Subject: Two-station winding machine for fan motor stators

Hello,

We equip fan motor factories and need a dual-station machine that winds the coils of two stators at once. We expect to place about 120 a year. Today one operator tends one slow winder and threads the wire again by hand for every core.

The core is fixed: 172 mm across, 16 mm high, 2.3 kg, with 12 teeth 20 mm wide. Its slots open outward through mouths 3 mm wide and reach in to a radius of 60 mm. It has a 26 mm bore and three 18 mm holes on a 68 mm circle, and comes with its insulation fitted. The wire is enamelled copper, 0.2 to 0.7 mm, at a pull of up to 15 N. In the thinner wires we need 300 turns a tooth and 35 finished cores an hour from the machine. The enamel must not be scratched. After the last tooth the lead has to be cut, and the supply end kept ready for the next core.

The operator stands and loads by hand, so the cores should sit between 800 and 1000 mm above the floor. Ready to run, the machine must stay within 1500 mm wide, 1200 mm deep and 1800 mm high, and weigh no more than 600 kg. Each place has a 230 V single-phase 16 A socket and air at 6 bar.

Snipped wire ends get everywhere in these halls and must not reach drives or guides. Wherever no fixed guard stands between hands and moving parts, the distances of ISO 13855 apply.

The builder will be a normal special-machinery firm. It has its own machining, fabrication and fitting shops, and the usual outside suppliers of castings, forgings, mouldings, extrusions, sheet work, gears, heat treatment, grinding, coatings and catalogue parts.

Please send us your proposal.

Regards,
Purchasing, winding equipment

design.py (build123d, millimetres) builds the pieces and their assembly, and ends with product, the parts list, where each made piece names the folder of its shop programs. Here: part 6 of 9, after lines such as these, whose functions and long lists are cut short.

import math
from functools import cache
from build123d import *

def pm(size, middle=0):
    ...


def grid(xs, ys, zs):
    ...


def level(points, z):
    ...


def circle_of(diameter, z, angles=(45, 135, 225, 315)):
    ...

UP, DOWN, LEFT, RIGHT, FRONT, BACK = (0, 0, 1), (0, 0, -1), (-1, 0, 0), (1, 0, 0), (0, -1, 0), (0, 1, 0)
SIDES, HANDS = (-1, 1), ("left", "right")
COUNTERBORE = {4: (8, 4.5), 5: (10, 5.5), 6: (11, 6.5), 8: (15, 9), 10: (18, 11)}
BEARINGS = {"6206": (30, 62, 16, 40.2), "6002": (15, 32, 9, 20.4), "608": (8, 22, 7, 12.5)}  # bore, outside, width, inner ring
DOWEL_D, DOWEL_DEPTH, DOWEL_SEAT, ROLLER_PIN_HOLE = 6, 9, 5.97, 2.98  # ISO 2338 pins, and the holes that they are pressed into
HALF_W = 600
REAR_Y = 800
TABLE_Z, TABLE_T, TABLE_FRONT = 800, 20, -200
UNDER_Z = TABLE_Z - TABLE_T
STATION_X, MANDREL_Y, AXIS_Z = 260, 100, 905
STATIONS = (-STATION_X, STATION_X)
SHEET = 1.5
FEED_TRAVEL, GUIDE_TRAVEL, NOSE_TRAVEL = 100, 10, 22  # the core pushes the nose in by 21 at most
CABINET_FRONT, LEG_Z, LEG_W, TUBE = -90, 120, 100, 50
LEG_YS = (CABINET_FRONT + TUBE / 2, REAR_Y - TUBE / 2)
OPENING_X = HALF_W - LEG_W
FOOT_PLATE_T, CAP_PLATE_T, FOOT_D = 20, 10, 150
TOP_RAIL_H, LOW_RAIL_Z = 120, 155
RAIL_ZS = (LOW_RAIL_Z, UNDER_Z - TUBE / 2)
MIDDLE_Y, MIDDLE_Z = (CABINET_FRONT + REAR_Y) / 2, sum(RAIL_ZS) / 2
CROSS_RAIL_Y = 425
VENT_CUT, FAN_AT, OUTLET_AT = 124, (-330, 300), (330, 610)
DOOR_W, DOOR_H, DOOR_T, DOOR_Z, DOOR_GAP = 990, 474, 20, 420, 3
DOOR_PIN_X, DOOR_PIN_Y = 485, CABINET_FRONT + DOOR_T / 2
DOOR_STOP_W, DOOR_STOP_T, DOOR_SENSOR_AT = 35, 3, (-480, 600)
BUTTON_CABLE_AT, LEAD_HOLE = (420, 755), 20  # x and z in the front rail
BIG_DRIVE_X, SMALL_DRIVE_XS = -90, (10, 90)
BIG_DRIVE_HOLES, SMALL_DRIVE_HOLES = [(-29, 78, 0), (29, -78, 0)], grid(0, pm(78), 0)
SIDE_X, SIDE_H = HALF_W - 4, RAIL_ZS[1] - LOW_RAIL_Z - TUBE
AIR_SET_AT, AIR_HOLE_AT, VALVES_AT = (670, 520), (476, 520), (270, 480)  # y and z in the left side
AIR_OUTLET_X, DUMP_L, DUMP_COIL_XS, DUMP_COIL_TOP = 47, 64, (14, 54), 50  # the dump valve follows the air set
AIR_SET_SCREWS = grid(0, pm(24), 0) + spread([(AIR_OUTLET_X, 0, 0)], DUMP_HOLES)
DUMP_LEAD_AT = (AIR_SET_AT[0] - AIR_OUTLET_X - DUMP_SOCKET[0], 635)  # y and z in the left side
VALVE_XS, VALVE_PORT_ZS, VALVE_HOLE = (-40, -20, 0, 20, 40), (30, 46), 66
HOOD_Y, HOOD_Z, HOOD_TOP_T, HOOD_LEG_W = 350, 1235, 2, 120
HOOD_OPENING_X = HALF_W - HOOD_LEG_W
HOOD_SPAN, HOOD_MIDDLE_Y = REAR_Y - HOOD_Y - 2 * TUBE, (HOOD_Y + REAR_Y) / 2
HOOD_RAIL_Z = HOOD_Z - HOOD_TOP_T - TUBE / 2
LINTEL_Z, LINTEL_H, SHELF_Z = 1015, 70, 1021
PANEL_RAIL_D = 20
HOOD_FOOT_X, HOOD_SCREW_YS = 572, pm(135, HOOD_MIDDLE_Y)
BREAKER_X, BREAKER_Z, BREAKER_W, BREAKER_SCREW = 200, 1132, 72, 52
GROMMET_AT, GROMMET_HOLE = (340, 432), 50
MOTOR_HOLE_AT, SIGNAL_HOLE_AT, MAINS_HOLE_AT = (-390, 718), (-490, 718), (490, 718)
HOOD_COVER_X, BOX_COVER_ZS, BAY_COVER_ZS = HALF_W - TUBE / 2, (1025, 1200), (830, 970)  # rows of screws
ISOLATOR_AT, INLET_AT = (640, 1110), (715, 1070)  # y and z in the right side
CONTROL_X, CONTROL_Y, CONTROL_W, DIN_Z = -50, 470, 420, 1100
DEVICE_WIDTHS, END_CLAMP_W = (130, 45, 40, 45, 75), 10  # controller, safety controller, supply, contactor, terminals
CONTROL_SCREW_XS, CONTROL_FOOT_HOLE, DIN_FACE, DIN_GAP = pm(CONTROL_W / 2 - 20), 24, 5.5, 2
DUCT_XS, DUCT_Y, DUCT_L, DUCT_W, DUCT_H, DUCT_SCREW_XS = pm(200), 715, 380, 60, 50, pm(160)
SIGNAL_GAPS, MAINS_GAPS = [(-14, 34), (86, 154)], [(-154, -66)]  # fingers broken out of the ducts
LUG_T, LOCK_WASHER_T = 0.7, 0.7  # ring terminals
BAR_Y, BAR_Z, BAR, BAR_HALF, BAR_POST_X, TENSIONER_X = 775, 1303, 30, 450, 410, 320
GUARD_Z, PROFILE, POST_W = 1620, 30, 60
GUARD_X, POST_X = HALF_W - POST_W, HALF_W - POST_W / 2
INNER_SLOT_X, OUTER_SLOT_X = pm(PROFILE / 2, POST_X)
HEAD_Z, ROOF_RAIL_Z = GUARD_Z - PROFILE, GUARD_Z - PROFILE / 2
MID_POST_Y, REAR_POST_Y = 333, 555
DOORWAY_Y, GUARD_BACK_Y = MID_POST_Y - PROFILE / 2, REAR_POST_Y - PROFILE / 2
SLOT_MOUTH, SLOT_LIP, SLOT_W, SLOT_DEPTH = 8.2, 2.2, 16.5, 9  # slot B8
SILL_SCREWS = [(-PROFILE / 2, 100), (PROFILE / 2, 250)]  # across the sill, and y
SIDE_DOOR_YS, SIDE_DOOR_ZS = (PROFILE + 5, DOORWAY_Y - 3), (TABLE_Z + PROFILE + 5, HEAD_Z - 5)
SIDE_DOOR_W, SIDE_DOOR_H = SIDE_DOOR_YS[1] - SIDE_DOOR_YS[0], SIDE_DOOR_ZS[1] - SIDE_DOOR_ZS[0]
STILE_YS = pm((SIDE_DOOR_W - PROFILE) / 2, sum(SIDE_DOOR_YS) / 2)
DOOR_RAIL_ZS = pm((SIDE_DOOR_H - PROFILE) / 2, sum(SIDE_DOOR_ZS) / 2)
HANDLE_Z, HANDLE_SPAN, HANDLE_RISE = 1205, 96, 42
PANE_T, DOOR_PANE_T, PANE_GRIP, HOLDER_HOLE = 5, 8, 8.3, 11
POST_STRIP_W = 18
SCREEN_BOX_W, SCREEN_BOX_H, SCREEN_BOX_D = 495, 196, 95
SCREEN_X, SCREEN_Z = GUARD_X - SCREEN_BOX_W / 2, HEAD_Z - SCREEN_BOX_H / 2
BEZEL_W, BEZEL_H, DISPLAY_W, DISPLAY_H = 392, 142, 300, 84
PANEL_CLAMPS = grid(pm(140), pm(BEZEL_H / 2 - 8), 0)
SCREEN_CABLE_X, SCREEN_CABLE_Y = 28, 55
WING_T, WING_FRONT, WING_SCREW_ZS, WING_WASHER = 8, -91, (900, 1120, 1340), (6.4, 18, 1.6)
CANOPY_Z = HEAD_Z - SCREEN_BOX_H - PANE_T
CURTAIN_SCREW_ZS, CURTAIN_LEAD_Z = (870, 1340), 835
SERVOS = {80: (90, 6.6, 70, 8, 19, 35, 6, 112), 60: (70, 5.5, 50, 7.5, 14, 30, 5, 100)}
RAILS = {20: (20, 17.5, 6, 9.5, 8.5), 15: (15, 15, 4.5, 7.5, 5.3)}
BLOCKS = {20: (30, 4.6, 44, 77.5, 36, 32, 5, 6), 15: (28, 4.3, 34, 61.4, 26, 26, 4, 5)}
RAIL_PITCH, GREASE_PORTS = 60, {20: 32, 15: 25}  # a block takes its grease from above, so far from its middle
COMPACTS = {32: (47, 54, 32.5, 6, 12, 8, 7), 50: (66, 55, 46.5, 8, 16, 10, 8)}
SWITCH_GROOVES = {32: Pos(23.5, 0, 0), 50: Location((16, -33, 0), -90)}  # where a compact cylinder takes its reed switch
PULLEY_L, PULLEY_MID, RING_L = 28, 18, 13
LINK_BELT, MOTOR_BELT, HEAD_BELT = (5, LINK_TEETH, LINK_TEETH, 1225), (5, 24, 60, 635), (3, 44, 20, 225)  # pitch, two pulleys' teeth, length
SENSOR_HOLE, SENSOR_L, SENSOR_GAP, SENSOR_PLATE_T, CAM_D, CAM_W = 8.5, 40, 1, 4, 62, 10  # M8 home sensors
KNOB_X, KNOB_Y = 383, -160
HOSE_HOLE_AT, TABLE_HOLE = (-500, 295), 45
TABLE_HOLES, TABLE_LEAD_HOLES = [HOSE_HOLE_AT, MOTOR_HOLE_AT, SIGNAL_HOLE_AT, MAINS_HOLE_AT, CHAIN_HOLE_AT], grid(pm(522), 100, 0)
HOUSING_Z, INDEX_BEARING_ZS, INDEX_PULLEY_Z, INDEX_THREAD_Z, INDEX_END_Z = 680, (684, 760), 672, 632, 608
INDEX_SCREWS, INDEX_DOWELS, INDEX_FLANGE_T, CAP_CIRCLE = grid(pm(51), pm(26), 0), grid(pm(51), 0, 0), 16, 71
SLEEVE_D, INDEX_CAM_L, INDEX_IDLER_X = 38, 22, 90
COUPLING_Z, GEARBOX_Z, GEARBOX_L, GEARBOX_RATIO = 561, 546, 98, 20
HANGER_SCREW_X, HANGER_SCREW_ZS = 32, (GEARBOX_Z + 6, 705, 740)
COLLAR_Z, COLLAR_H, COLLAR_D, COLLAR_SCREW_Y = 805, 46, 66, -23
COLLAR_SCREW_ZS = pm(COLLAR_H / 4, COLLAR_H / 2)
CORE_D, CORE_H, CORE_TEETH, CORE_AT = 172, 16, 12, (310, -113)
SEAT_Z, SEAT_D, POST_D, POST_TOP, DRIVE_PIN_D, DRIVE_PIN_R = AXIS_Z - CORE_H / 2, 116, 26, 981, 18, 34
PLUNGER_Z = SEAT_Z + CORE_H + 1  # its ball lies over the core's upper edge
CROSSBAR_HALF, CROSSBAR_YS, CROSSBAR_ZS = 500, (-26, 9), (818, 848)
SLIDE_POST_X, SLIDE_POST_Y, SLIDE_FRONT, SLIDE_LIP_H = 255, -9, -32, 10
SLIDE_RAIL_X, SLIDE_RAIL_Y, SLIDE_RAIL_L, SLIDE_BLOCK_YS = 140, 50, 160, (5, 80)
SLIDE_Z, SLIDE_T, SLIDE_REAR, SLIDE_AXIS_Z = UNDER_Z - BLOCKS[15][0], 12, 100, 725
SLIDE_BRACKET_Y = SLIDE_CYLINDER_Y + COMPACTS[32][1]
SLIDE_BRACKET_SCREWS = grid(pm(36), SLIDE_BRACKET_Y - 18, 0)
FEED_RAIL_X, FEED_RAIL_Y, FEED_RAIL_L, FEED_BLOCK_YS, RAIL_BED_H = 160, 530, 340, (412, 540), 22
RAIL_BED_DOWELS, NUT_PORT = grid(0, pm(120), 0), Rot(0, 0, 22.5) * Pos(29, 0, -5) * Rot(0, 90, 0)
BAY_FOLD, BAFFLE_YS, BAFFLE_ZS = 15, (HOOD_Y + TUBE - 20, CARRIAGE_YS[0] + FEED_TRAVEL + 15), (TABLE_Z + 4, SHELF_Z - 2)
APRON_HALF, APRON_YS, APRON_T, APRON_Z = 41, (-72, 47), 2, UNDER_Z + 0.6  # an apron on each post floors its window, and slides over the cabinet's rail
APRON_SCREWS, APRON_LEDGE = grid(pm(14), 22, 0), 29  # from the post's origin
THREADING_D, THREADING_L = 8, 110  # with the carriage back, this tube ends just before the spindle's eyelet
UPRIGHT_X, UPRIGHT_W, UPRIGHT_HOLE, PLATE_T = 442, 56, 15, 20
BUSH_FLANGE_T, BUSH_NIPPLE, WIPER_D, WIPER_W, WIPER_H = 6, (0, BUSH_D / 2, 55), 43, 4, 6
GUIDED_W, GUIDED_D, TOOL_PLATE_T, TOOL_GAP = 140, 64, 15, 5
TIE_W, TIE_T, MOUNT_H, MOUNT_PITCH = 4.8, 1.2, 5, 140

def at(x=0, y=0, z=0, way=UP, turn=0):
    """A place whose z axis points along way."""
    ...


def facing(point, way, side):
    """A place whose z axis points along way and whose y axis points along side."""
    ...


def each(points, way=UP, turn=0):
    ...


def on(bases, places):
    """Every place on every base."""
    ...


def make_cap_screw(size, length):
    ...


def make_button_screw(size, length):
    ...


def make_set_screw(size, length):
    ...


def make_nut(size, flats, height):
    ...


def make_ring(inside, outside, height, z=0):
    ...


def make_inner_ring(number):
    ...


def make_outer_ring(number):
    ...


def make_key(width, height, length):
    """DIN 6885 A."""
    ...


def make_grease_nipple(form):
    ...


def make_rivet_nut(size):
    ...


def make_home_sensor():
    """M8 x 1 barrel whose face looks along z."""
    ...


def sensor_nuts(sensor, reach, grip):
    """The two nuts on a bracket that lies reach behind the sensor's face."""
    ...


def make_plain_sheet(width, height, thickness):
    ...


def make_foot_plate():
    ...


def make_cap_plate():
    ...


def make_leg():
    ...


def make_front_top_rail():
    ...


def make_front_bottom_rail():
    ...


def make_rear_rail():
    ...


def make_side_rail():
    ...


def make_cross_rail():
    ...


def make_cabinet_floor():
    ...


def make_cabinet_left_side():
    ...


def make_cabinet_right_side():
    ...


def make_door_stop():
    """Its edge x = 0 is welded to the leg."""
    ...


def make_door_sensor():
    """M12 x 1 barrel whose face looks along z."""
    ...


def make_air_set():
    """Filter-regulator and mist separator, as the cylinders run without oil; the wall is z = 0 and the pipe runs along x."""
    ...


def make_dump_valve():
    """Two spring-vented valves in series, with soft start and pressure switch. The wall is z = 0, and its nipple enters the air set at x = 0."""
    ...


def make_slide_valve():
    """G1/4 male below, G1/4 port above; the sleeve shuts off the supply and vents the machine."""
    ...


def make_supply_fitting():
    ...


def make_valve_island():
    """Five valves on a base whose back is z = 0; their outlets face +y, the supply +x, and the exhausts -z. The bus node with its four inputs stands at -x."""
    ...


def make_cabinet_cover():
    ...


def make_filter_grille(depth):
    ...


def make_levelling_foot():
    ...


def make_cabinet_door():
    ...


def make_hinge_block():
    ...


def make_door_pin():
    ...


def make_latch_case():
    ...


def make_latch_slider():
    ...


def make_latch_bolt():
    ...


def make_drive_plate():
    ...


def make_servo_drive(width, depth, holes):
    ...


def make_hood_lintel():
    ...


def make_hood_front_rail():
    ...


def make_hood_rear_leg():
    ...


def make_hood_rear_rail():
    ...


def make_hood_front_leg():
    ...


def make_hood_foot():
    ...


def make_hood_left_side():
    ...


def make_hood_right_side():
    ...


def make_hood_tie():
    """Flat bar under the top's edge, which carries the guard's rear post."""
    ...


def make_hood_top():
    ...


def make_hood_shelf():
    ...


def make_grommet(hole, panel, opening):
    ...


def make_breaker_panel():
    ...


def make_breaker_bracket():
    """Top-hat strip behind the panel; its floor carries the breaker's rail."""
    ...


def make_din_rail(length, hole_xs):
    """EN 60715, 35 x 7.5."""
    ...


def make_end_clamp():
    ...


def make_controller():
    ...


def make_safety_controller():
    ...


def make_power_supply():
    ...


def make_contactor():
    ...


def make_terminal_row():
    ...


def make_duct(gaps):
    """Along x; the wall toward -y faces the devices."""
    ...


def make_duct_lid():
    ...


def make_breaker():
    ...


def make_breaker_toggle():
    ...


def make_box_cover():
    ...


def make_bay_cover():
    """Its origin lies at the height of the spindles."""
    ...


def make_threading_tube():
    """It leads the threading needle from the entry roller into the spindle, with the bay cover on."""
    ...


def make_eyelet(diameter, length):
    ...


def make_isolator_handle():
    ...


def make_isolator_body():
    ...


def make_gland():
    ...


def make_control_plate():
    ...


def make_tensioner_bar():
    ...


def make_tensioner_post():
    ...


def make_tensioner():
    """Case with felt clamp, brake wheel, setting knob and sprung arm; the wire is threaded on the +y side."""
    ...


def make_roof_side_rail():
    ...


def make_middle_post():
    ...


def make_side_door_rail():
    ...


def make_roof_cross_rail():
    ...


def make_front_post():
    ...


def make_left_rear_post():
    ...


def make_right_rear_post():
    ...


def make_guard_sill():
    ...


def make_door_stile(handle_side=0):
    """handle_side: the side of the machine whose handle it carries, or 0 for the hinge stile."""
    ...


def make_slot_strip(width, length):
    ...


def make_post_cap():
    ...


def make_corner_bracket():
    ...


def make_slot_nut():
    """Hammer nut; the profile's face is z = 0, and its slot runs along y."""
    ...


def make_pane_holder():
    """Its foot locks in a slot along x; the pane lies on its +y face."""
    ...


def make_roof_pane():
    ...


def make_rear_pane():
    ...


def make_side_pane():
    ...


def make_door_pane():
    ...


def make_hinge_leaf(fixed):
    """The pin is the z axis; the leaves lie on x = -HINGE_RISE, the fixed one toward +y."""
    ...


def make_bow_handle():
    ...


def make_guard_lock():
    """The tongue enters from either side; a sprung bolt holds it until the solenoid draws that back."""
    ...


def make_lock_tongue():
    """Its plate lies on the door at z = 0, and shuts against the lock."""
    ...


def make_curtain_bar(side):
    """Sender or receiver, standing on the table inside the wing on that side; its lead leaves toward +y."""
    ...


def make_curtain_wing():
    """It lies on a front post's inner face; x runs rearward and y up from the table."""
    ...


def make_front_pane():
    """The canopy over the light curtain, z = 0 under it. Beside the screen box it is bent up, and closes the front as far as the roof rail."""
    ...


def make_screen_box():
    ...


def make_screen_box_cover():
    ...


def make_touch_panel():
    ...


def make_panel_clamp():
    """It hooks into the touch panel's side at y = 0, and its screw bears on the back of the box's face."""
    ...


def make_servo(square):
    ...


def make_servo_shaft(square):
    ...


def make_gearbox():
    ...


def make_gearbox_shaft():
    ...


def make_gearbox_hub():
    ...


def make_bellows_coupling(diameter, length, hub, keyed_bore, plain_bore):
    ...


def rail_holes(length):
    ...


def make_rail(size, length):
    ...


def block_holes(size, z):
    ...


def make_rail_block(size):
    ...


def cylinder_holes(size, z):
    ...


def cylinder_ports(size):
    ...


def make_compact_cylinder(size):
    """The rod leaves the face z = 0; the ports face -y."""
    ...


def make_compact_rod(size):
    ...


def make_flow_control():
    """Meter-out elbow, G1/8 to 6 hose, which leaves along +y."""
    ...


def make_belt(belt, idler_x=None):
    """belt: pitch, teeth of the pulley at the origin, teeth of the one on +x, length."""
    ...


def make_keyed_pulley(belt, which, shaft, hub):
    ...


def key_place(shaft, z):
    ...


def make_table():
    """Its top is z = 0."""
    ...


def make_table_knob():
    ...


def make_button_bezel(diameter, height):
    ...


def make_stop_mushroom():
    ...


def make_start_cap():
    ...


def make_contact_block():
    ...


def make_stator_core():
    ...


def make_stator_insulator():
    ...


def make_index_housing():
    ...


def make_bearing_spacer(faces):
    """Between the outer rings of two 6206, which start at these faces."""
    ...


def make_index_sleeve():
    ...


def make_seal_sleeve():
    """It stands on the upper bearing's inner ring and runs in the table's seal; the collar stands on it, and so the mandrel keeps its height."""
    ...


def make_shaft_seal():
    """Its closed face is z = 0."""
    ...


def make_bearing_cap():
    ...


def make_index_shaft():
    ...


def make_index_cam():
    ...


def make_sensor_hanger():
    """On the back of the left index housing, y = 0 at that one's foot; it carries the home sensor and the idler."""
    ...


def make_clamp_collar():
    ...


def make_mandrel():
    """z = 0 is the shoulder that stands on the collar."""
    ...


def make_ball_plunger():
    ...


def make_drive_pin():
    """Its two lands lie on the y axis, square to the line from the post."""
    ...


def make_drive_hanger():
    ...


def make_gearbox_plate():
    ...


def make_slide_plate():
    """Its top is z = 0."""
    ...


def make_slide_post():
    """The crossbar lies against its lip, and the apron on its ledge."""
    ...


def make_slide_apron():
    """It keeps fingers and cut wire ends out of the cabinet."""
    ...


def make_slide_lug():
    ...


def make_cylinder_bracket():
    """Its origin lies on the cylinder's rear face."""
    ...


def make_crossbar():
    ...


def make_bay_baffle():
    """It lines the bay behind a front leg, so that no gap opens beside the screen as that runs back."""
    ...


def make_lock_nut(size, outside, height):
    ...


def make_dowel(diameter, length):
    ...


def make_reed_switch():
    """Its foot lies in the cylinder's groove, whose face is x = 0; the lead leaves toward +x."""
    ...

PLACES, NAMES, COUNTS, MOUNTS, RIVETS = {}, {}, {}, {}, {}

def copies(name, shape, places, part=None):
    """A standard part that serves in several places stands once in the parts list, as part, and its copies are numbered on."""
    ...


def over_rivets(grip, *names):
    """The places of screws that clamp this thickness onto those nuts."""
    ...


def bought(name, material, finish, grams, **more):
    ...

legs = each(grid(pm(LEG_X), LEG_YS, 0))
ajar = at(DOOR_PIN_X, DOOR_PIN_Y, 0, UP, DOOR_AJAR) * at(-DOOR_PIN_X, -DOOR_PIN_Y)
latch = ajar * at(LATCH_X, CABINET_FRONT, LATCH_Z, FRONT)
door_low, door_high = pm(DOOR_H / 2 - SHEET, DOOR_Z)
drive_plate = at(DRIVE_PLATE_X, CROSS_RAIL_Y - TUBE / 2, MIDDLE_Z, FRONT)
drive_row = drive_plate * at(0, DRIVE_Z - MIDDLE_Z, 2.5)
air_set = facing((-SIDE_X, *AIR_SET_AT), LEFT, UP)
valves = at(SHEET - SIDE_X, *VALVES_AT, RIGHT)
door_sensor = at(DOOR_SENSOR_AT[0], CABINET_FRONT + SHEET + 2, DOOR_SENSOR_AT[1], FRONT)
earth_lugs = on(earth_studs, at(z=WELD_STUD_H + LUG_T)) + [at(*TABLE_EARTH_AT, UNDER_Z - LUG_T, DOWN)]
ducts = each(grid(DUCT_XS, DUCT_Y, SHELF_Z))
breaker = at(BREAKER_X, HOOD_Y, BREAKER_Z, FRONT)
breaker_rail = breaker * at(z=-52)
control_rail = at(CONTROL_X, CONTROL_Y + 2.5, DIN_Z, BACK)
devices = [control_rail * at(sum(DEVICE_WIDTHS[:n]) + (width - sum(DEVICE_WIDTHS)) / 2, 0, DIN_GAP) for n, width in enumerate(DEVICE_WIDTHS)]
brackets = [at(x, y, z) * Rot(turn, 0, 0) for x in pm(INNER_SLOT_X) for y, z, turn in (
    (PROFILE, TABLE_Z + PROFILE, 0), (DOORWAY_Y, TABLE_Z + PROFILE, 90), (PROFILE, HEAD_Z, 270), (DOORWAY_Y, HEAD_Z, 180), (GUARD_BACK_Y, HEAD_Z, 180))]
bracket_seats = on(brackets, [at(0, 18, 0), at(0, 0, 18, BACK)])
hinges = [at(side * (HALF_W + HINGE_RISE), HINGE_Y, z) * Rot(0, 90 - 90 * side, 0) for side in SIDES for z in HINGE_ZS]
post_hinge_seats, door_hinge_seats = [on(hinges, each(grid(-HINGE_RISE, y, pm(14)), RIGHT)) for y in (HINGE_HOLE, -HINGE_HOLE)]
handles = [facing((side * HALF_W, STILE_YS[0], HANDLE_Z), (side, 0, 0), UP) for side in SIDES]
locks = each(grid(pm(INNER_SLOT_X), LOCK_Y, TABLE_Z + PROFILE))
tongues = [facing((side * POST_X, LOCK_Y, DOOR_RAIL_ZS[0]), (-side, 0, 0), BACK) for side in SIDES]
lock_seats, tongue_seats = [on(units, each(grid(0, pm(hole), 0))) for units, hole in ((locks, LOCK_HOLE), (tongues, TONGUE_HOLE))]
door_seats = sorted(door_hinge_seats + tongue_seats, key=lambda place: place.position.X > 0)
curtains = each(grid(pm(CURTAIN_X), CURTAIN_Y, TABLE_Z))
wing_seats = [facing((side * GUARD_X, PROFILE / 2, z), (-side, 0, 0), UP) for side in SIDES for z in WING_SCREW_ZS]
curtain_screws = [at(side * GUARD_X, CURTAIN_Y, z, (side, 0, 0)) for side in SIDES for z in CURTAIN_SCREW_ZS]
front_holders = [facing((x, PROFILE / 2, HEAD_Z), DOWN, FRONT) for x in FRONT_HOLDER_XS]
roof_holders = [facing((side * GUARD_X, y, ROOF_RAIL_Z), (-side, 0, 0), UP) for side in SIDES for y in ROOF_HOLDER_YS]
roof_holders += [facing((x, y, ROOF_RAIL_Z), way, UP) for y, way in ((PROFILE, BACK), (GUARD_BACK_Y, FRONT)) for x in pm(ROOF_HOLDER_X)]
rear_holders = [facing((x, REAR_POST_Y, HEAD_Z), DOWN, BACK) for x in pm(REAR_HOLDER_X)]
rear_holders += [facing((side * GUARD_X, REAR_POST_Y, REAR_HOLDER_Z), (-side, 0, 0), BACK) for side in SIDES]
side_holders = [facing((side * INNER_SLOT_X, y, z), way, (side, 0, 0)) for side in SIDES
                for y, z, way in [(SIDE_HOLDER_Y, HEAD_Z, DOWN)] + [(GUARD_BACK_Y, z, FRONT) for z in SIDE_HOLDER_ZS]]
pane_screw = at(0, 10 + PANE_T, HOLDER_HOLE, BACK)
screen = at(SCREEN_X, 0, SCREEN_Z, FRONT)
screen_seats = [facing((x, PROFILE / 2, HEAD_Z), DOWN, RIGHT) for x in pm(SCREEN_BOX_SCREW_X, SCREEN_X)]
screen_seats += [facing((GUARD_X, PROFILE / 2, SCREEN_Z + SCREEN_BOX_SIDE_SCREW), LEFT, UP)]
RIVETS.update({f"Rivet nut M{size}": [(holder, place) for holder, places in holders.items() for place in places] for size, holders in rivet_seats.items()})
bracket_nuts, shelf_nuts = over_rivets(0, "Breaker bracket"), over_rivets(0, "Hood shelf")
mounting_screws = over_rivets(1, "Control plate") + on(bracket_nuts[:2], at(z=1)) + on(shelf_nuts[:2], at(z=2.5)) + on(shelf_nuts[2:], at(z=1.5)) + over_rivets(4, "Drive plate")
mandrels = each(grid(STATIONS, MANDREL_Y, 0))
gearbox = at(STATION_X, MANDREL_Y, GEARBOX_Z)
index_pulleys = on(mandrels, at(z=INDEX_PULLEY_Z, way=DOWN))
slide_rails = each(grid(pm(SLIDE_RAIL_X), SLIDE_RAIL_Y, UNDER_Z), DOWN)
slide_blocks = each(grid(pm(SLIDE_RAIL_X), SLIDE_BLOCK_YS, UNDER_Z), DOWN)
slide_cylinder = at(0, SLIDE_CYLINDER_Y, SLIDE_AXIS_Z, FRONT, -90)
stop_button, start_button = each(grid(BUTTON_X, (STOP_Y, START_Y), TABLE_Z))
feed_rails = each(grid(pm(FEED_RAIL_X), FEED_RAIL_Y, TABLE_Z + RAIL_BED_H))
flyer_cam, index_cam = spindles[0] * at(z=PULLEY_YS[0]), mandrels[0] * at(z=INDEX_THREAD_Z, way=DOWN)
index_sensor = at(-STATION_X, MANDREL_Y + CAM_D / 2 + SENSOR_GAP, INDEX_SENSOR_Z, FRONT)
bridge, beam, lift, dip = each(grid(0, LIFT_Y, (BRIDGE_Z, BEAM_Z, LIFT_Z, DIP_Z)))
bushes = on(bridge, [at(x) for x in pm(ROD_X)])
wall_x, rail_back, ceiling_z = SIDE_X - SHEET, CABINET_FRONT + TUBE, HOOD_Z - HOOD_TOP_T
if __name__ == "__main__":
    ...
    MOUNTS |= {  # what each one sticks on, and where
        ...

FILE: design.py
        "lift right": ("Hood top-1", at(200, 460, ceiling_z, DOWN, 180)), "lift left": ("Hood top-1", at(-50, 490, ceiling_z, DOWN, 180)),
        "hood side": ("Hood right side-1", at(wall_x, 500, 1150, LEFT, 180)), "hood rail": ("Hood front rail-1", at(290, HOOD_Y + PANEL_RAIL_D, HOOD_RAIL_Z, BACK, 180)),
        "panel back": ("Touch panel-1", screen * at(22, -25, -32, DOWN, 90)), "stand side": ("Cylinder stand-1", bridge * at(62, GUIDED_D / 2 + PLATE_T / 2, 110, RIGHT, -90)),
        "shelf": ("Hood shelf-1", at(BREAKER_X, 490, SHELF_Z, UP, 90)),
        "mains drop": ("Rear rail-2", at(MAINS_HOLE_AT[0], REAR_Y - TUBE, RAIL_ZS[1] - 10, FRONT, -90)),
        "rear leg": ("Leg-4", at(535, REAR_Y - TUBE, 665, FRONT, -55)), "right upper": ("Cabinet right side-1", at(wall_x, 660, 600, LEFT, 90)), "right lower": ("Cabinet right side-1", at(wall_x, 480, 340, LEFT, 90)),
        **{f"floor {n}": ("Cross rail-1", at(400 - MOUNT_PITCH * n, CROSS_RAIL_Y, LOW_RAIL_Z + TUBE / 2, UP, 180)) for n in range(3)},
        "floor end": ("Cross rail-1", at(35, CROSS_RAIL_Y - 13, LOW_RAIL_Z + TUBE / 2, UP, 200)), "plate low": ("Drive plate-1", drive_row * at(140, -215, 0, UP, 135)),
        "plate middle": ("Drive plate-1", drive_row * at(55, -185, 0, UP, 170)), "plate end": ("Drive plate-1", drive_row * at(-40, -180, 0, UP, 170)),
        "right front": ("Cabinet right side-1", at(wall_x, 60, 660, LEFT, -30)),
        "signal drop": ("Rear rail-2", at(SIGNAL_HOLE_AT[0], REAR_Y - TUBE, RAIL_ZS[1] - 10, FRONT, -90)),
        "left rear": ("Cabinet left side-1", at(-wall_x, 680, 675, RIGHT, 180)),
        **{f"{hand} leads": (f"Side rail-{2 * k + 2}", facing((side * (HALF_W - TUBE), TABLE_LEAD_HOLES[k][1], RAIL_ZS[1] - 11), (-side, 0, 0), (0, side, 0))) for k, (hand, side) in enumerate(zip(HANDS, SIDES))},
        **{f"left {n}": ("Cabinet left side-1", at(-wall_x, 610 - MOUNT_PITCH * n, 680, RIGHT, 180)) for n in range(4)},
        **{f"front {n}": ("Front top rail-1", at(MOUNT_PITCH * n - 400, rail_back, 700, BACK)) for n in range(6)},
        **{f"{hand} wing": (f"Curtain wing-{k + 1}", at(side * (GUARD_X - WING_T), PROFILE / 2, CURTAIN_LEAD_Z, (-side, 0, 0), 180)) for k, (hand, side) in enumerate(zip(HANDS, SIDES))},
    }
    double_tie = bought("double-loop cable tie 4.8 x 370", "PA6", "#e8e4d0 plastic", 2, flexible=True)

    assembly = Compound(children=[
        # cabinet
        *copies("Leg", make_leg(), [leg * at(z=LEG_Z + FOOT_PLATE_T, turn=turn) for leg, turn in zip(legs, (0, 180) * 2)]),  # Leg
        *copies("Foot plate", make_foot_plate(), on(legs, at(z=LEG_Z))),  # Foot plate
        *copies("Cap plate", make_cap_plate(), on(legs, at(z=UNDER_Z - CAP_PLATE_T))),  # Cap plate
        *copies("Front top rail", make_front_top_rail(), at(0, LEG_YS[0], UNDER_Z - TOP_RAIL_H / 2, RIGHT)),  # Front top rail
        *copies("Front bottom rail", make_front_bottom_rail(), at(0, LEG_YS[0], LOW_RAIL_Z, RIGHT)),  # Front bottom rail
        *copies("Rear rail", make_rear_rail(), each(grid(0, LEG_YS[1], RAIL_ZS), RIGHT)),  # Rear rail
        *copies("Side rail", make_side_rail(), each(grid(pm(HALF_W - TUBE / 2), CABINET_FRONT + TUBE, RAIL_ZS), BACK)),  # Side rail
        *copies("Cross rail", make_cross_rail(), each(grid(0, CROSS_RAIL_Y, RAIL_ZS), RIGHT)),  # Cross rail
        *copies("Cabinet left side", make_cabinet_left_side(), at(-SIDE_X, MIDDLE_Y, MIDDLE_Z, RIGHT)),  # Cabinet left side
        *copies("Cabinet right side", make_cabinet_right_side(), at(SIDE_X, MIDDLE_Y, MIDDLE_Z, LEFT)),  # Cabinet right side
        *copies("Cabinet floor", make_cabinet_floor(), at(0, MIDDLE_Y, LOW_RAIL_Z - TUBE / 2 - SHEET)),  # Cabinet floor
        *copies("Door stop", make_door_stop(), at(-OPENING_X, CABINET_FRONT + DOOR_T, DOOR_Z, BACK)),  # Door stop
        *copies("Door sensor", make_door_sensor(), door_sensor),  # Door sensor
        *copies("Door sensor nut", make_nut(12, 17, 4), sensor_nuts(door_sensor, DOOR_T - SHEET - 2, DOOR_STOP_T)),  # Door sensor nut
        *copies("Rail grommet", make_grommet(LEAD_HOLE, 2.5, 15), [at(BUTTON_CABLE_AT[0], y, BUTTON_CABLE_AT[1], way) for y, way in ((CABINET_FRONT, FRONT), (rail_back, BACK))]),  # Rail grommet
        *copies("Cabinet cover", make_cabinet_cover(), at(0, REAR_Y + SHEET, MIDDLE_Z, FRONT)),  # Cabinet cover
        *copies("Rivet nut M5", make_rivet_nut(5), [place for holder, place in RIVETS["Rivet nut M5"]]),  # Rivet nut M5
        *copies("Rivet nut M4", make_rivet_nut(4), [place for holder, place in RIVETS["Rivet nut M4"]]),  # Rivet nut M4
        *copies("Cover screw", make_button_screw(5, 12), over_rivets(SHEET, "Rear rail", "Hood rear leg")),  # Cover screw
        *copies("Filter fan", make_filter_grille(75), at(FAN_AT[0], REAR_Y + SHEET, FAN_AT[1], BACK)),  # Filter fan
        *copies("Outlet filter", make_filter_grille(20), at(OUTLET_AT[0], REAR_Y + SHEET, OUTLET_AT[1], BACK)),  # Outlet filter
        *copies("Levelling foot", make_levelling_foot(), legs),  # Levelling foot
        *copies("Foot nut", make_nut(20, 30, 18), on(legs, at(z=LEG_Z - 18))),  # Foot nut
        *copies("Cabinet door", make_cabinet_door(), ajar * at(0, CABINET_FRONT, DOOR_Z, FRONT)),  # Cabinet door
        *copies("Hinge block", make_hinge_block(), on(ajar, each(grid(DOOR_PIN_X, DOOR_PIN_Y, (door_low, door_high - 15))))),  # Hinge block
        *copies("Door pin", make_door_pin(), [at(DOOR_PIN_X, DOOR_PIN_Y, door_low + 15), at(DOOR_PIN_X, DOOR_PIN_Y, door_high - 15, DOWN)]),  # Door pin
        *copies("Door washer", make_ring(6.4, 12, DOOR_GAP), at(DOOR_PIN_X, DOOR_PIN_Y, LOW_RAIL_Z + TUBE / 2)),  # Door washer
        *copies("Latch case", make_latch_case(), latch),  # Latch case
        *copies("Latch slider", make_latch_slider(), latch),  # Latch slider
        *copies("Latch bolt", make_latch_bolt(), latch),  # Latch bolt
        *copies("Drive plate", make_drive_plate(), drive_plate),  # Drive plate
        *copies("Drive plate screw", make_button_screw(5, 12), over_rivets(2.5, "Cross rail"), "Cover screw"),  # Cover screw
        *copies("Flyer drive", make_servo_drive(70, 180, BIG_DRIVE_HOLES), drive_row * at(BIG_DRIVE_X)),  # Flyer drive
        *copies("Axis drive", make_servo_drive(40, 170, SMALL_DRIVE_HOLES), on(drive_row, [at(x) for x in SMALL_DRIVE_XS])),  # Axis drive
        *copies("Air grommet", make_grommet(20, SHEET, 12), [at(-SIDE_X, *hole, LEFT) for hole in (AIR_HOLE_AT, DUMP_LEAD_AT)]),  # Air grommet
        *copies("Air set", make_air_set(), air_set),  # Air set
        *copies("Dump valve", make_dump_valve(), air_set * at(AIR_OUTLET_X)),  # Dump valve
        *copies("Air set screw", make_cap_screw(5, 10), on(air_set, each(level(AIR_SET_SCREWS, 2)))),  # Air set screw
        *copies("Air set nut", make_nut(5, 8, 4.7), on(air_set, each(level(AIR_SET_SCREWS, -SHEET), DOWN))),  # Air set nut
        *copies("Slide valve", make_slide_valve(), air_set * at(-47, 0, 30, LEFT)),  # Slide valve
        *copies("Supply fitting", make_supply_fitting(), air_set * at(AIR_OUTLET_X + DUMP_L, 0, 30, RIGHT)),  # Supply fitting
        *copies("Valve island", make_valve_island(), valves),  # Valve island
        *copies("Valve screw", make_button_screw(5, 8), on(valves, each(grid(pm(VALVE_HOLE), 0, -SHEET), DOWN))),  # Valve screw
        # hood and controls
        *copies("Hood front leg", make_hood_front_leg(), each(grid(pm(HALF_W - HOOD_LEG_W / 2), HOOD_Y + TUBE / 2, TABLE_Z))),  # Hood front leg
        *copies("Hood rear leg", make_hood_rear_leg(), each(grid(pm(HOOD_COVER_X), LEG_YS[1], TABLE_Z))),  # Hood rear leg
        *copies("Hood lintel", make_hood_lintel(), at(0, HOOD_Y + PANEL_RAIL_D / 2, LINTEL_Z + LINTEL_H / 2, RIGHT)),  # Hood lintel
        *copies("Hood front rail", make_hood_front_rail(), at(0, HOOD_Y + PANEL_RAIL_D / 2, HOOD_RAIL_Z, RIGHT)),  # Hood front rail
        *copies("Hood rear rail", make_hood_rear_rail(), each(grid(TUBE - HALF_W, LEG_YS[1], (SHELF_Z + 4 - TUBE / 2, HOOD_RAIL_Z)), RIGHT, 180)),  # Hood rear rail
        *copies("Hood foot", make_hood_foot(), each(grid(pm(HOOD_FOOT_X), HOOD_MIDDLE_Y, TABLE_Z))),  # Hood foot
        *copies("Hood tie", make_hood_tie(), each(grid(pm(POST_X), HOOD_MIDDLE_Y, HOOD_Z - HOOD_TOP_T - 6))),  # Hood tie
        *copies("Hood left side", make_hood_left_side(), at(-SIDE_X, HOOD_MIDDLE_Y, TABLE_Z, RIGHT)),  # Hood left side
        *copies("Hood right side", make_hood_right_side(), at(SIDE_X - SHEET, HOOD_MIDDLE_Y, TABLE_Z, RIGHT)),  # Hood right side

        *copies("Hood top", make_hood_top(), at(0, HOOD_MIDDLE_Y, HOOD_Z - HOOD_TOP_T)),  # Hood top
        *copies("Hood shelf", make_hood_shelf(), at(0, HOOD_MIDDLE_Y, SHELF_Z)),  # Hood shelf
        *copies("Bay baffle", make_bay_baffle(), [facing((side * (HOOD_OPENING_X - SHEET), BAFFLE_YS[1], sum(BAFFLE_ZS) / 2), (side, 0, 0), FRONT) for side in SIDES]),  # Bay baffle
        *copies("Hood screw", make_cap_screw(8, 20), each(grid(pm(HOOD_FOOT_X), HOOD_SCREW_YS, TABLE_Z + 6))),  # Hood screw
        *copies("Hood grommet", make_grommet(GROMMET_HOLE, 2, 40), [at(*GROMMET_AT, HOOD_Z), at(*SIGNAL_HOLE_AT, SHELF_Z), at(*MAINS_HOLE_AT, SHELF_Z)]),  # Hood grommet
        *copies("Breaker panel", make_breaker_panel(), at(0, HOOD_Y, BREAKER_Z, FRONT)),  # Breaker panel
        *copies("Breaker panel screw", make_button_screw(5, 12), over_rivets(SHEET, "Hood lintel", "Hood front rail"), "Cover screw"),  # Cover screw
        *copies("Breaker bracket", make_breaker_bracket(), breaker),  # Breaker bracket
        *copies("Breaker bracket screw", make_button_screw(4, 10), on(bracket_nuts[2:], at(z=SHEET)), "Panel screw"),  # Panel screw
        *copies("Breaker rail", make_din_rail(70, pm(22)), breaker_rail),  # Breaker rail
        *copies("Breaker", make_breaker(), breaker_rail * at(z=DIN_GAP)),  # Breaker
        *copies("Breaker toggle", make_breaker_toggle(), breaker_rail * at(z=DIN_GAP)),  # Breaker toggle
        *copies("Box cover", make_box_cover(), at(0, REAR_Y + SHEET, sum(BOX_COVER_ZS) / 2, FRONT)),  # Box cover
        *copies("Bay cover", make_bay_cover(), at(0, REAR_Y + SHEET, AXIS_Z, FRONT)),  # Bay cover
        *copies("Threading tube", make_threading_tube(), each(grid(STATIONS, REAR_Y + SHEET, AXIS_Z), FRONT)),  # Threading tube
        *copies("Cover eyelet", make_eyelet(6, 4), on(PLACES["Threading tube"], at(z=THREADING_L))),  # Cover eyelet
        *copies("Isolator handle", make_isolator_handle(), at(SIDE_X, *ISOLATOR_AT, RIGHT)),  # Isolator handle
        *copies("Isolator body", make_isolator_body(), at(SIDE_X, *ISOLATOR_AT, RIGHT)),  # Isolator body
        *copies("Inlet gland", make_gland(), at(SIDE_X, *INLET_AT, RIGHT)),  # Inlet gland
        *copies("Inlet gland nut", make_nut(20, 26, 5), at(SIDE_X - SHEET, *INLET_AT, LEFT)),  # Inlet gland nut
        *copies("Control plate", make_control_plate(), at(CONTROL_X, CONTROL_Y, SHELF_Z)),  # Control plate
        *copies("Control rail", make_din_rail(CONTROL_W - 20, CONTROL_SCREW_XS), control_rail),  # Control rail
        *copies("Mounting screw", make_button_screw(4, 12), mounting_screws),  # Mounting screw
        *copies("Terminal row", make_terminal_row(), devices[4]),  # Terminal row
        *copies("Controller", make_controller(), devices[0]),  # Controller
        *copies("Safety controller", make_safety_controller(), devices[1]),  # Safety controller
        *copies("Power supply", make_power_supply(), devices[2]),  # Power supply
        *copies("Contactor", make_contactor(), devices[3]),  # Contactor
        *copies("End clamp", make_end_clamp(), on(control_rail, each(grid(pm((sum(DEVICE_WIDTHS) + END_CLAMP_W) / 2), 0, DIN_GAP)))),  # End clamp
        *copies("End clamp screw", make_set_screw(4, 20), on(PLACES["End clamp"], at(z=21 - DIN_GAP))),  # End clamp screw
        *copies("Signal duct", make_duct(SIGNAL_GAPS), ducts[0]),  # Signal duct
        *copies("Mains duct", make_duct(MAINS_GAPS), ducts[1]),  # Mains duct
        *copies("Duct lid", make_duct_lid(), on(ducts, at(z=DUCT_H))),  # Duct lid
        *copies("Tensioner post", make_tensioner_post(), each(grid(pm(BAR_POST_X), BAR_Y, HOOD_Z))),  # Tensioner post
        *copies("Tensioner bar", make_tensioner_bar(), at(0, BAR_Y, BAR_Z, RIGHT)),  # Tensioner bar
        *copies("Tensioner", make_tensioner(), each(grid(pm(TENSIONER_X), BAR_Y, BAR_Z + BAR / 2))),  # Tensioner
        *copies("Tensioner screw", make_cap_screw(8, 12), each(grid(pm(TENSIONER_X), BAR_Y, BAR_Z + BAR / 2 - 2), DOWN)),  # Tensioner screw
        # guard
        *copies("Front post", make_front_post(), each(grid(pm(POST_X), PROFILE / 2, TABLE_Z))),  # Front post
        *copies("Left rear post", make_left_rear_post(), at(-POST_X, REAR_POST_Y, HOOD_Z, UP, 180)),  # Left rear post
        *copies("Right rear post", make_right_rear_post(), at(POST_X, REAR_POST_Y, HOOD_Z, UP, 180)),  # Right rear post
        *copies("Middle post", make_middle_post(), each(grid(pm(POST_X), MID_POST_Y, TABLE_Z), UP, 180)),  # Middle post
        *copies("Roof side rail", make_roof_side_rail(), each(grid(pm(POST_X), PROFILE, ROOF_RAIL_Z), BACK)),  # Roof side rail
        *copies("Roof cross rail", make_roof_cross_rail(), each(grid(-GUARD_X, (PROFILE / 2, REAR_POST_Y), ROOF_RAIL_Z), RIGHT)),  # Roof cross rail
        *copies("Guard sill", make_guard_sill(), each(grid(pm(POST_X), DOORWAY_Y, TABLE_Z + PROFILE / 2), FRONT)),  # Guard sill
        *copies("Sill screw", make_cap_screw(8, 35), [at(x + u, y, TABLE_Z + PROFILE - SLOT_DEPTH) for x in pm(POST_X) for u, y in SILL_SCREWS]),  # Sill screw
        *copies("Roof rail screw", make_button_screw(8, 20), [at(side * (GUARD_X + SLOT_LIP), y, ROOF_RAIL_Z, (side, 0, 0)) for y in (PROFILE / 2, REAR_POST_Y) for side in SIDES]),  # Roof rail screw
        *copies("Rear post screw", make_cap_screw(8, 25), each(grid(pm(PROFILE / 2, -POST_X) + pm(PROFILE / 2, POST_X), REAR_POST_Y, HOOD_Z - HOOD_TOP_T - 6), DOWN)),  # Rear post screw
        *copies("Rail strip", make_slot_strip(12, 2 * GUARD_X), facing((-GUARD_X, 0, ROOF_RAIL_Z), RIGHT, BACK)),  # Rail strip
        *copies("Post strip", make_slot_strip(POST_STRIP_W, GUARD_Z - TABLE_Z), each(grid(pm(POST_X), 0, TABLE_Z))),  # Post strip
        *copies("Post cap", make_post_cap(), each(grid(pm(POST_X), (PROFILE / 2, REAR_POST_Y), GUARD_Z))),  # Post cap
        *copies("Corner bracket", make_corner_bracket(), brackets),  # Corner bracket
        *copies("Frame nut", make_slot_nut(), wing_seats + bracket_seats + post_hinge_seats + lock_seats + screen_seats),  # Frame nut
        *copies("Bracket screw", make_button_screw(6, 12), on(bracket_seats, at(z=4))),  # Bracket screw
        *copies("Pane holder", make_pane_holder(), roof_holders + rear_holders + side_holders + front_holders),  # Pane holder
        *copies("Roof pane", make_roof_pane(), at(0, (PROFILE + GUARD_BACK_Y) / 2, GUARD_Z - PANE_T)),  # Roof pane
        *copies("Rear pane", make_rear_pane(), at(0, REAR_POST_Y + PROFILE / 2, (HOOD_Z + HEAD_Z) / 2, FRONT)),  # Rear pane
        *copies("Side pane", make_side_pane(), each(grid((-POST_X, POST_X - PANE_T), (DOORWAY_Y + PROFILE + GUARD_BACK_Y) / 2, (HOOD_Z + HEAD_Z) / 2), RIGHT)),  # Side pane
        *copies("Pane screw", make_button_screw(5, 16), on(PLACES["Pane holder"], pane_screw)),  # Pane screw
        *copies("Left handle stile", make_door_stile(-1), at(-OUTER_SLOT_X, STILE_YS[0], SIDE_DOOR_ZS[0])),  # Left handle stile
        *copies("Right handle stile", make_door_stile(1), at(OUTER_SLOT_X, STILE_YS[0], SIDE_DOOR_ZS[0])),  # Right handle stile
        *copies("Hinge stile", make_door_stile(), each(grid(pm(OUTER_SLOT_X), STILE_YS[1], SIDE_DOOR_ZS[0]), UP, 180)),  # Hinge stile
        *copies("Side door rail", make_side_door_rail(), each(grid(pm(OUTER_SLOT_X), SIDE_DOOR_YS[0] + PROFILE, DOOR_RAIL_ZS), BACK)),  # Side door rail
        *copies("Stile screw", make_button_screw(8, 40), on(PLACES["Side door rail"], [at(z=SLOT_DEPTH - PROFILE, way=DOWN), at(z=SIDE_DOOR_W - PROFILE - SLOT_DEPTH)])),  # Stile screw
        *copies("Door pane", make_door_pane(), each(grid(pm(OUTER_SLOT_X, -DOOR_PANE_T / 2), sum(SIDE_DOOR_YS) / 2, sum(SIDE_DOOR_ZS) / 2), RIGHT)),  # Door pane
        *copies("Post hinge leaf", make_hinge_leaf(True), hinges),  # Post hinge leaf
        *copies("Door hinge leaf", make_hinge_leaf(False), hinges),  # Door hinge leaf
        *copies("Side door nut", make_slot_nut(), door_seats, "Frame nut"),  # Frame nut
        *copies("Post hinge screw", make_button_screw(6, 12), on(post_hinge_seats, at(z=4)), "Bracket screw"),  # Bracket screw
        *copies("Side door screw", make_button_screw(6, 12), on(door_seats, at(z=4)), "Bracket screw"),  # Bracket screw
        *copies("Door handle", make_bow_handle(), handles),  # Door handle
        *copies("Handle screw", make_button_screw(6, 30), on(handles, each(grid(0, pm(HANDLE_SPAN / 2), SLOT_DEPTH - PROFILE), DOWN))),  # Handle screw
        *copies("Guard lock", make_guard_lock(), locks),  # Guard lock
        *copies("Lock tongue", make_lock_tongue(), tongues),  # Lock tongue
        *copies("Lock screw", make_button_screw(6, 12), on(lock_seats, at(z=4)), "Bracket screw"),  # Bracket screw
        *copies("Light curtain receiver", make_curtain_bar(-1), curtains[0]),  # Light curtain receiver
        *copies("Light curtain sender", make_curtain_bar(1), curtains[1]),  # Light curtain sender
        *copies("Curtain screw", make_button_screw(5, 16), curtain_screws, "Pane screw"),  # Pane screw
        *copies("Curtain wing", make_curtain_wing(), each(grid((-GUARD_X, GUARD_X - WING_T), 0, TABLE_Z), RIGHT)),  # Curtain wing
        *copies("Wing washer", make_ring(*WING_WASHER), on(wing_seats, at(z=WING_T))),  # Wing washer
        *copies("Wing screw", make_button_screw(6, 16), on(PLACES["Wing washer"], at(z=WING_WASHER[2]))),  # Wing screw
        *copies("Front pane", make_front_pane(), at(z=CANOPY_Z)),  # Front pane
        *copies("Canopy screw", make_button_screw(5, 16), over_rivets(PANE_T, "Screen box") + on(curtains, at(z=CANOPY_Z + PANE_T - TABLE_Z)), "Pane screw"),  # Pane screw
        # touch screen
        *copies("Screen box", make_screen_box(), screen),  # Screen box
        *copies("Screen box screw", make_button_screw(6, 10), on(screen_seats, at(z=SHEET))),  # Screen box screw
        *copies("Screen box cover", make_screen_box_cover(), at(SCREEN_X, SCREEN_BOX_D, SCREEN_Z, BACK)),  # Screen box cover
        *copies("Screen cover screw", make_button_screw(4, 10), over_rivets(SHEET, "Screen box cover"), "Panel screw"),  # Panel screw
        *copies("Screen grommet", make_grommet(26, SHEET, 20), at(SCREEN_X + SCREEN_CABLE_X, SCREEN_CABLE_Y, SCREEN_Z - SCREEN_BOX_H / 2 + SHEET)),  # Screen grommet
        *copies("Touch panel", make_touch_panel(), screen),  # Touch panel
        *copies("Panel clamp", make_panel_clamp(), on(screen, [at(x, y, z, UP, 180 * (y < 0)) for x, y, z in PANEL_CLAMPS])),  # Panel clamp
        *copies("Touch glass", make_plain_sheet(DISPLAY_W, DISPLAY_H, 1.5), screen * at(z=4)),  # Touch glass
        # table
        *copies("Table", make_table(), at(z=TABLE_Z)),  # Table
        *copies("Table screw", make_cap_screw(10, 20), on(legs, at(z=TABLE_Z - COUNTERBORE[10][1]))),  # Table screw
        *copies("Table knob", make_table_knob(), each(grid(pm(KNOB_X), KNOB_Y, UNDER_Z), DOWN)),  # Table knob
        *copies("Table grommet", make_grommet(TABLE_HOLE, TABLE_T, 40), each(level(TABLE_HOLES, TABLE_Z))),  # Table grommet
        *copies("Lead grommet", make_grommet(LEAD_HOLE, TABLE_T, 15), each(level(TABLE_LEAD_HOLES, TABLE_Z))),  # Lead grommet
        *copies("Earth screw", make_cap_screw(6, 10), earth_lugs[-1] * at(z=LOCK_WASHER_T)),  # Earth screw
        *copies("Stop bezel", make_button_bezel(48, 12), stop_button),  # Stop bezel
        *copies("Stop mushroom", make_stop_mushroom(), stop_button),  # Stop mushroom
        *copies("Stop contacts", make_contact_block(), stop_button),  # Stop contacts
        *copies("Start bezel", make_button_bezel(46, 9), start_button),  # Start bezel
        *copies("Start cap", make_start_cap(), start_button),  # Start cap
        *copies("Start contacts", make_contact_block(), start_button),  # Start contacts
        *copies("Stator core", make_stator_core(), at(*CORE_AT, TABLE_Z)),  # Stator core
        *copies("Stator insulator", make_stator_insulator(), at(*CORE_AT, TABLE_Z + CORE_H)),  # Stator insulator
        # index units
        *copies("Index housing", make_index_housing(), on(mandrels, at(z=HOUSING_Z))),  # Index housing
        *copies("Index housing screw", make_cap_screw(8, 25), on(mandrels, each(level(INDEX_SCREWS, UNDER_Z - 16), DOWN))),  # Index housing screw
        *copies("Table dowel", make_dowel(DOWEL_D, 16), on(mandrels, each(level(INDEX_DOWELS, UNDER_Z + 8), DOWN)) + on(feed_rails, each(level(RAIL_BED_DOWELS, -RAIL_BED_H - 8))), "Locating dowel"),  # Locating dowel
        *copies("Index outer ring", make_outer_ring("6206"), on(mandrels, each(grid(0, 0, INDEX_BEARING_ZS)))),  # Index outer ring
        *copies("Index inner ring", make_inner_ring("6206"), on(mandrels, each(grid(0, 0, INDEX_BEARING_ZS)))),  # Index inner ring
        *copies("Index spacer", make_bearing_spacer(INDEX_BEARING_ZS), on(mandrels, at(z=INDEX_BEARING_ZS[0] + 16))),  # Index spacer
        *copies("Index cap", make_bearing_cap(), on(mandrels, at(z=HOUSING_Z, way=DOWN))),  # Index cap
        *copies("Index cap screw", make_button_screw(4, 16), on(mandrels, each(circle_of(CAP_CIRCLE, HOUSING_Z - 6), DOWN)), "Bearing cap screw"),  # Bearing cap screw
        *copies("Index shaft", make_index_shaft(), on(mandrels, at(z=INDEX_END_Z))),  # Index shaft
        *copies("Index key", make_key(6, 6, 20), on(index_pulleys, key_place(20, PULLEY_L / 2))),  # Index key
        *copies("Index pulley", make_keyed_pulley(LINK_BELT, 0, 20, 36), index_pulleys),  # Index pulley
        *copies("Index set screw", make_set_screw(5, 8), on(index_pulleys, at(18, 0, 4, RIGHT)), "Pulley set screw"),  # Pulley set screw
        *copies("Index sleeve", make_index_sleeve(), on(mandrels, at(z=INDEX_BEARING_ZS[0], way=DOWN))),  # Index sleeve
        *copies("Index nut", make_lock_nut(20, 32, 10), on(index_pulleys, at(z=PULLEY_L))),  # Index nut
        *copies("Index cam", make_index_cam(), index_cam),  # Index cam
        *copies("Cam set screw", make_set_screw(5, 10), index_cam * at(17, 0, 6, RIGHT)),  # Cam set screw
        *copies("Sensor hanger", make_sensor_hanger(), mandrels[0] * at(0, 40, HOUSING_Z, FRONT)),  # Sensor hanger
        *copies("Sensor hanger screw", make_cap_screw(6, 16), on(mandrels[0], each(grid(pm(HANGER_SCREW_X), 40 + SENSOR_PLATE_T, HANGER_SCREW_ZS[1:]), BACK))),  # Sensor hanger screw
        *copies("Index sensor", make_home_sensor(), index_sensor),  # Index sensor
        *copies("Index belt", make_belt(LINK_BELT, INDEX_IDLER_X), index_pulleys[0] * at(z=PULLEY_MID, way=DOWN)),  # Index belt
        *copies("Index coupling", make_bellows_coupling(55, 69, 22, 16, 16), at(STATION_X, MANDREL_Y, COUPLING_Z)),  # Index coupling
        *copies("Drive hanger", make_drive_hanger(), gearbox * at(0, 40)),  # Drive hanger
        *copies("Gearbox plate", make_gearbox_plate(), gearbox),  # Gearbox plate
        *copies("Hanger screw", make_cap_screw(6, 25), each(grid(pm(HANGER_SCREW_X, STATION_X), MANDREL_Y + 55, HANGER_SCREW_ZS), BACK)),  # Hanger screw
        *copies("Gearbox case", make_gearbox(), gearbox),  # Gearbox case
        *copies("Gearbox shaft", make_gearbox_shaft(), gearbox),  # Gearbox shaft
        *copies("Gearbox hub", make_gearbox_hub(), gearbox),  # Gearbox hub
        *copies("Gearbox screw", make_cap_screw(5, 16), on(gearbox, each(circle_of(70, -6) + circle_of(70, -GEARBOX_L - SERVOS[60][3]), DOWN))),  # Gearbox screw
        *copies("Index motor case", make_servo(60), gearbox * at(z=-GEARBOX_L)),  # Index motor case
        *copies("Index motor shaft", make_servo_shaft(60), gearbox * at(z=-GEARBOX_L)),  # Index motor shaft
        *copies("Seal sleeve", make_seal_sleeve(), on(mandrels, at(z=INDEX_BEARING_ZS[1] + BEARINGS["6206"][2]))),  # Seal sleeve
        *copies("Index seal", make_shaft_seal(), on(mandrels, at(z=TABLE_Z))),  # Index seal
        *copies("Clamp collar", make_clamp_collar(), on(mandrels, at(z=COLLAR_Z))),  # Clamp collar
        *copies("Collar screw", make_cap_screw(6, 30), on(mandrels, each(grid(-12, COLLAR_SCREW_Y, [COLLAR_Z + z for z in COLLAR_SCREW_ZS]), LEFT))),  # Collar screw
        *copies("Mandrel", make_mandrel(), on(mandrels, at(z=COLLAR_Z + COLLAR_H))),  # Mandrel
        *copies("Drive pin", make_drive_pin(), on(mandrels, at(-DRIVE_PIN_R, 0, SEAT_Z))),  # Drive pin
        *copies("Core plunger", make_ball_plunger(), on(mandrels, [at(0, side * (POST_D / 2 - 0.4), PLUNGER_Z, (0, side, 0)) for side in SIDES])),  # Core plunger
        # side guides
        *copies("Slide rail", make_rail(15, SLIDE_RAIL_L), slide_rails),  # Slide rail
        *copies("Slide rail screw", make_cap_screw(4, 16), on(slide_rails, each(grid(0, rail_holes(SLIDE_RAIL_L), RAILS[15][1] - RAILS[15][4])))),  # Slide rail screw
        *copies("Slide block", make_rail_block(15), slide_blocks),  # Slide block
        *copies("Slide plate", make_slide_plate(), at(z=SLIDE_Z)),  # Slide plate
        *copies("Slide block screw", make_cap_screw(4, 16), on(slide_blocks, each(block_holes(15, BLOCKS[15][0] + SLIDE_T))), "Slide rail screw"),  # Slide rail screw
        *copies("Grease nipple", make_grease_nipple("A"), on(slide_blocks, at(0, GREASE_PORTS[15], BLOCKS[15][0] + SLIDE_T)) + on(bushes, at(*BUSH_NIPPLE, BACK))),  # Grease nipple
        *copies("Slide post", make_slide_post(), each(grid(pm(SLIDE_POST_X), SLIDE_POST_Y, SLIDE_Z))),  # Slide post
        *copies("Slide post screw", make_cap_screw(8, 25), each(grid(pm(16, -SLIDE_POST_X) + pm(16, SLIDE_POST_X), SLIDE_POST_Y, SLIDE_Z - SLIDE_T), DOWN)),  # Slide post screw
        *copies("Slide apron", make_slide_apron(), each(grid(pm(SLIDE_POST_X), SLIDE_POST_Y, APRON_Z))),  # Slide apron
        *copies("Apron screw", make_button_screw(4, 8), on(PLACES["Slide apron"], each(level(APRON_SCREWS, APRON_T))), "Shield screw"),  # Shield screw
        *copies("Slide lug", make_slide_lug(), at(0, SLIDE_REAR, SLIDE_Z - SLIDE_T)),  # Slide lug
        *copies("Slide lug screw", make_cap_screw(6, 25), each(grid(pm(17), SLIDE_REAR - 10, SLIDE_Z)), "Drive mount screw"),  # Drive mount screw
        *copies("Cylinder bracket", make_cylinder_bracket(), at(0, SLIDE_BRACKET_Y, SLIDE_AXIS_Z)),  # Cylinder bracket
        *copies("Cylinder bracket screw", make_cap_screw(8, 20), each(level(SLIDE_BRACKET_SCREWS, UNDER_Z - 10), DOWN)),  # Cylinder bracket screw
        *copies("Guide cylinder", make_compact_cylinder(32), slide_cylinder),  # Guide cylinder
        *copies("Guide cylinder rod", make_compact_rod(32), slide_cylinder * at(z=GUIDE_TRAVEL)),  # Guide cylinder rod
        *copies("Guide cylinder screw", make_cap_screw(6, 20), on(slide_cylinder, each(cylinder_holes(32, -COMPACTS[32][1] - 12), DOWN))),  # Guide cylinder screw
        *copies("Guide rod screw", make_cap_screw(8, 30), at(0, SLIDE_REAR - 20, SLIDE_AXIS_Z, FRONT)),  # Guide rod screw
        *copies("Guide throttle", make_flow_control(), on(slide_cylinder, [facing(p, FRONT, way) for p, way in zip(cylinder_ports(32), ((2, 0, -1), RIGHT))])),  # Guide throttle
        *copies("Guide switch", make_reed_switch(), slide_cylinder * SWITCH_GROOVES[32] * at(z=-30)),  # Guide switch
        *copies("Crossbar", make_crossbar(), at(z=CROSSBAR_ZS[0])),  # Crossbar
        *copies("Crossbar screw", make_cap_screw(10, 30), each(grid(pm(SLIDE_POST_X), SLIDE_POST_Y, CROSSBAR_ZS[1] - 14))),  # Crossbar screw
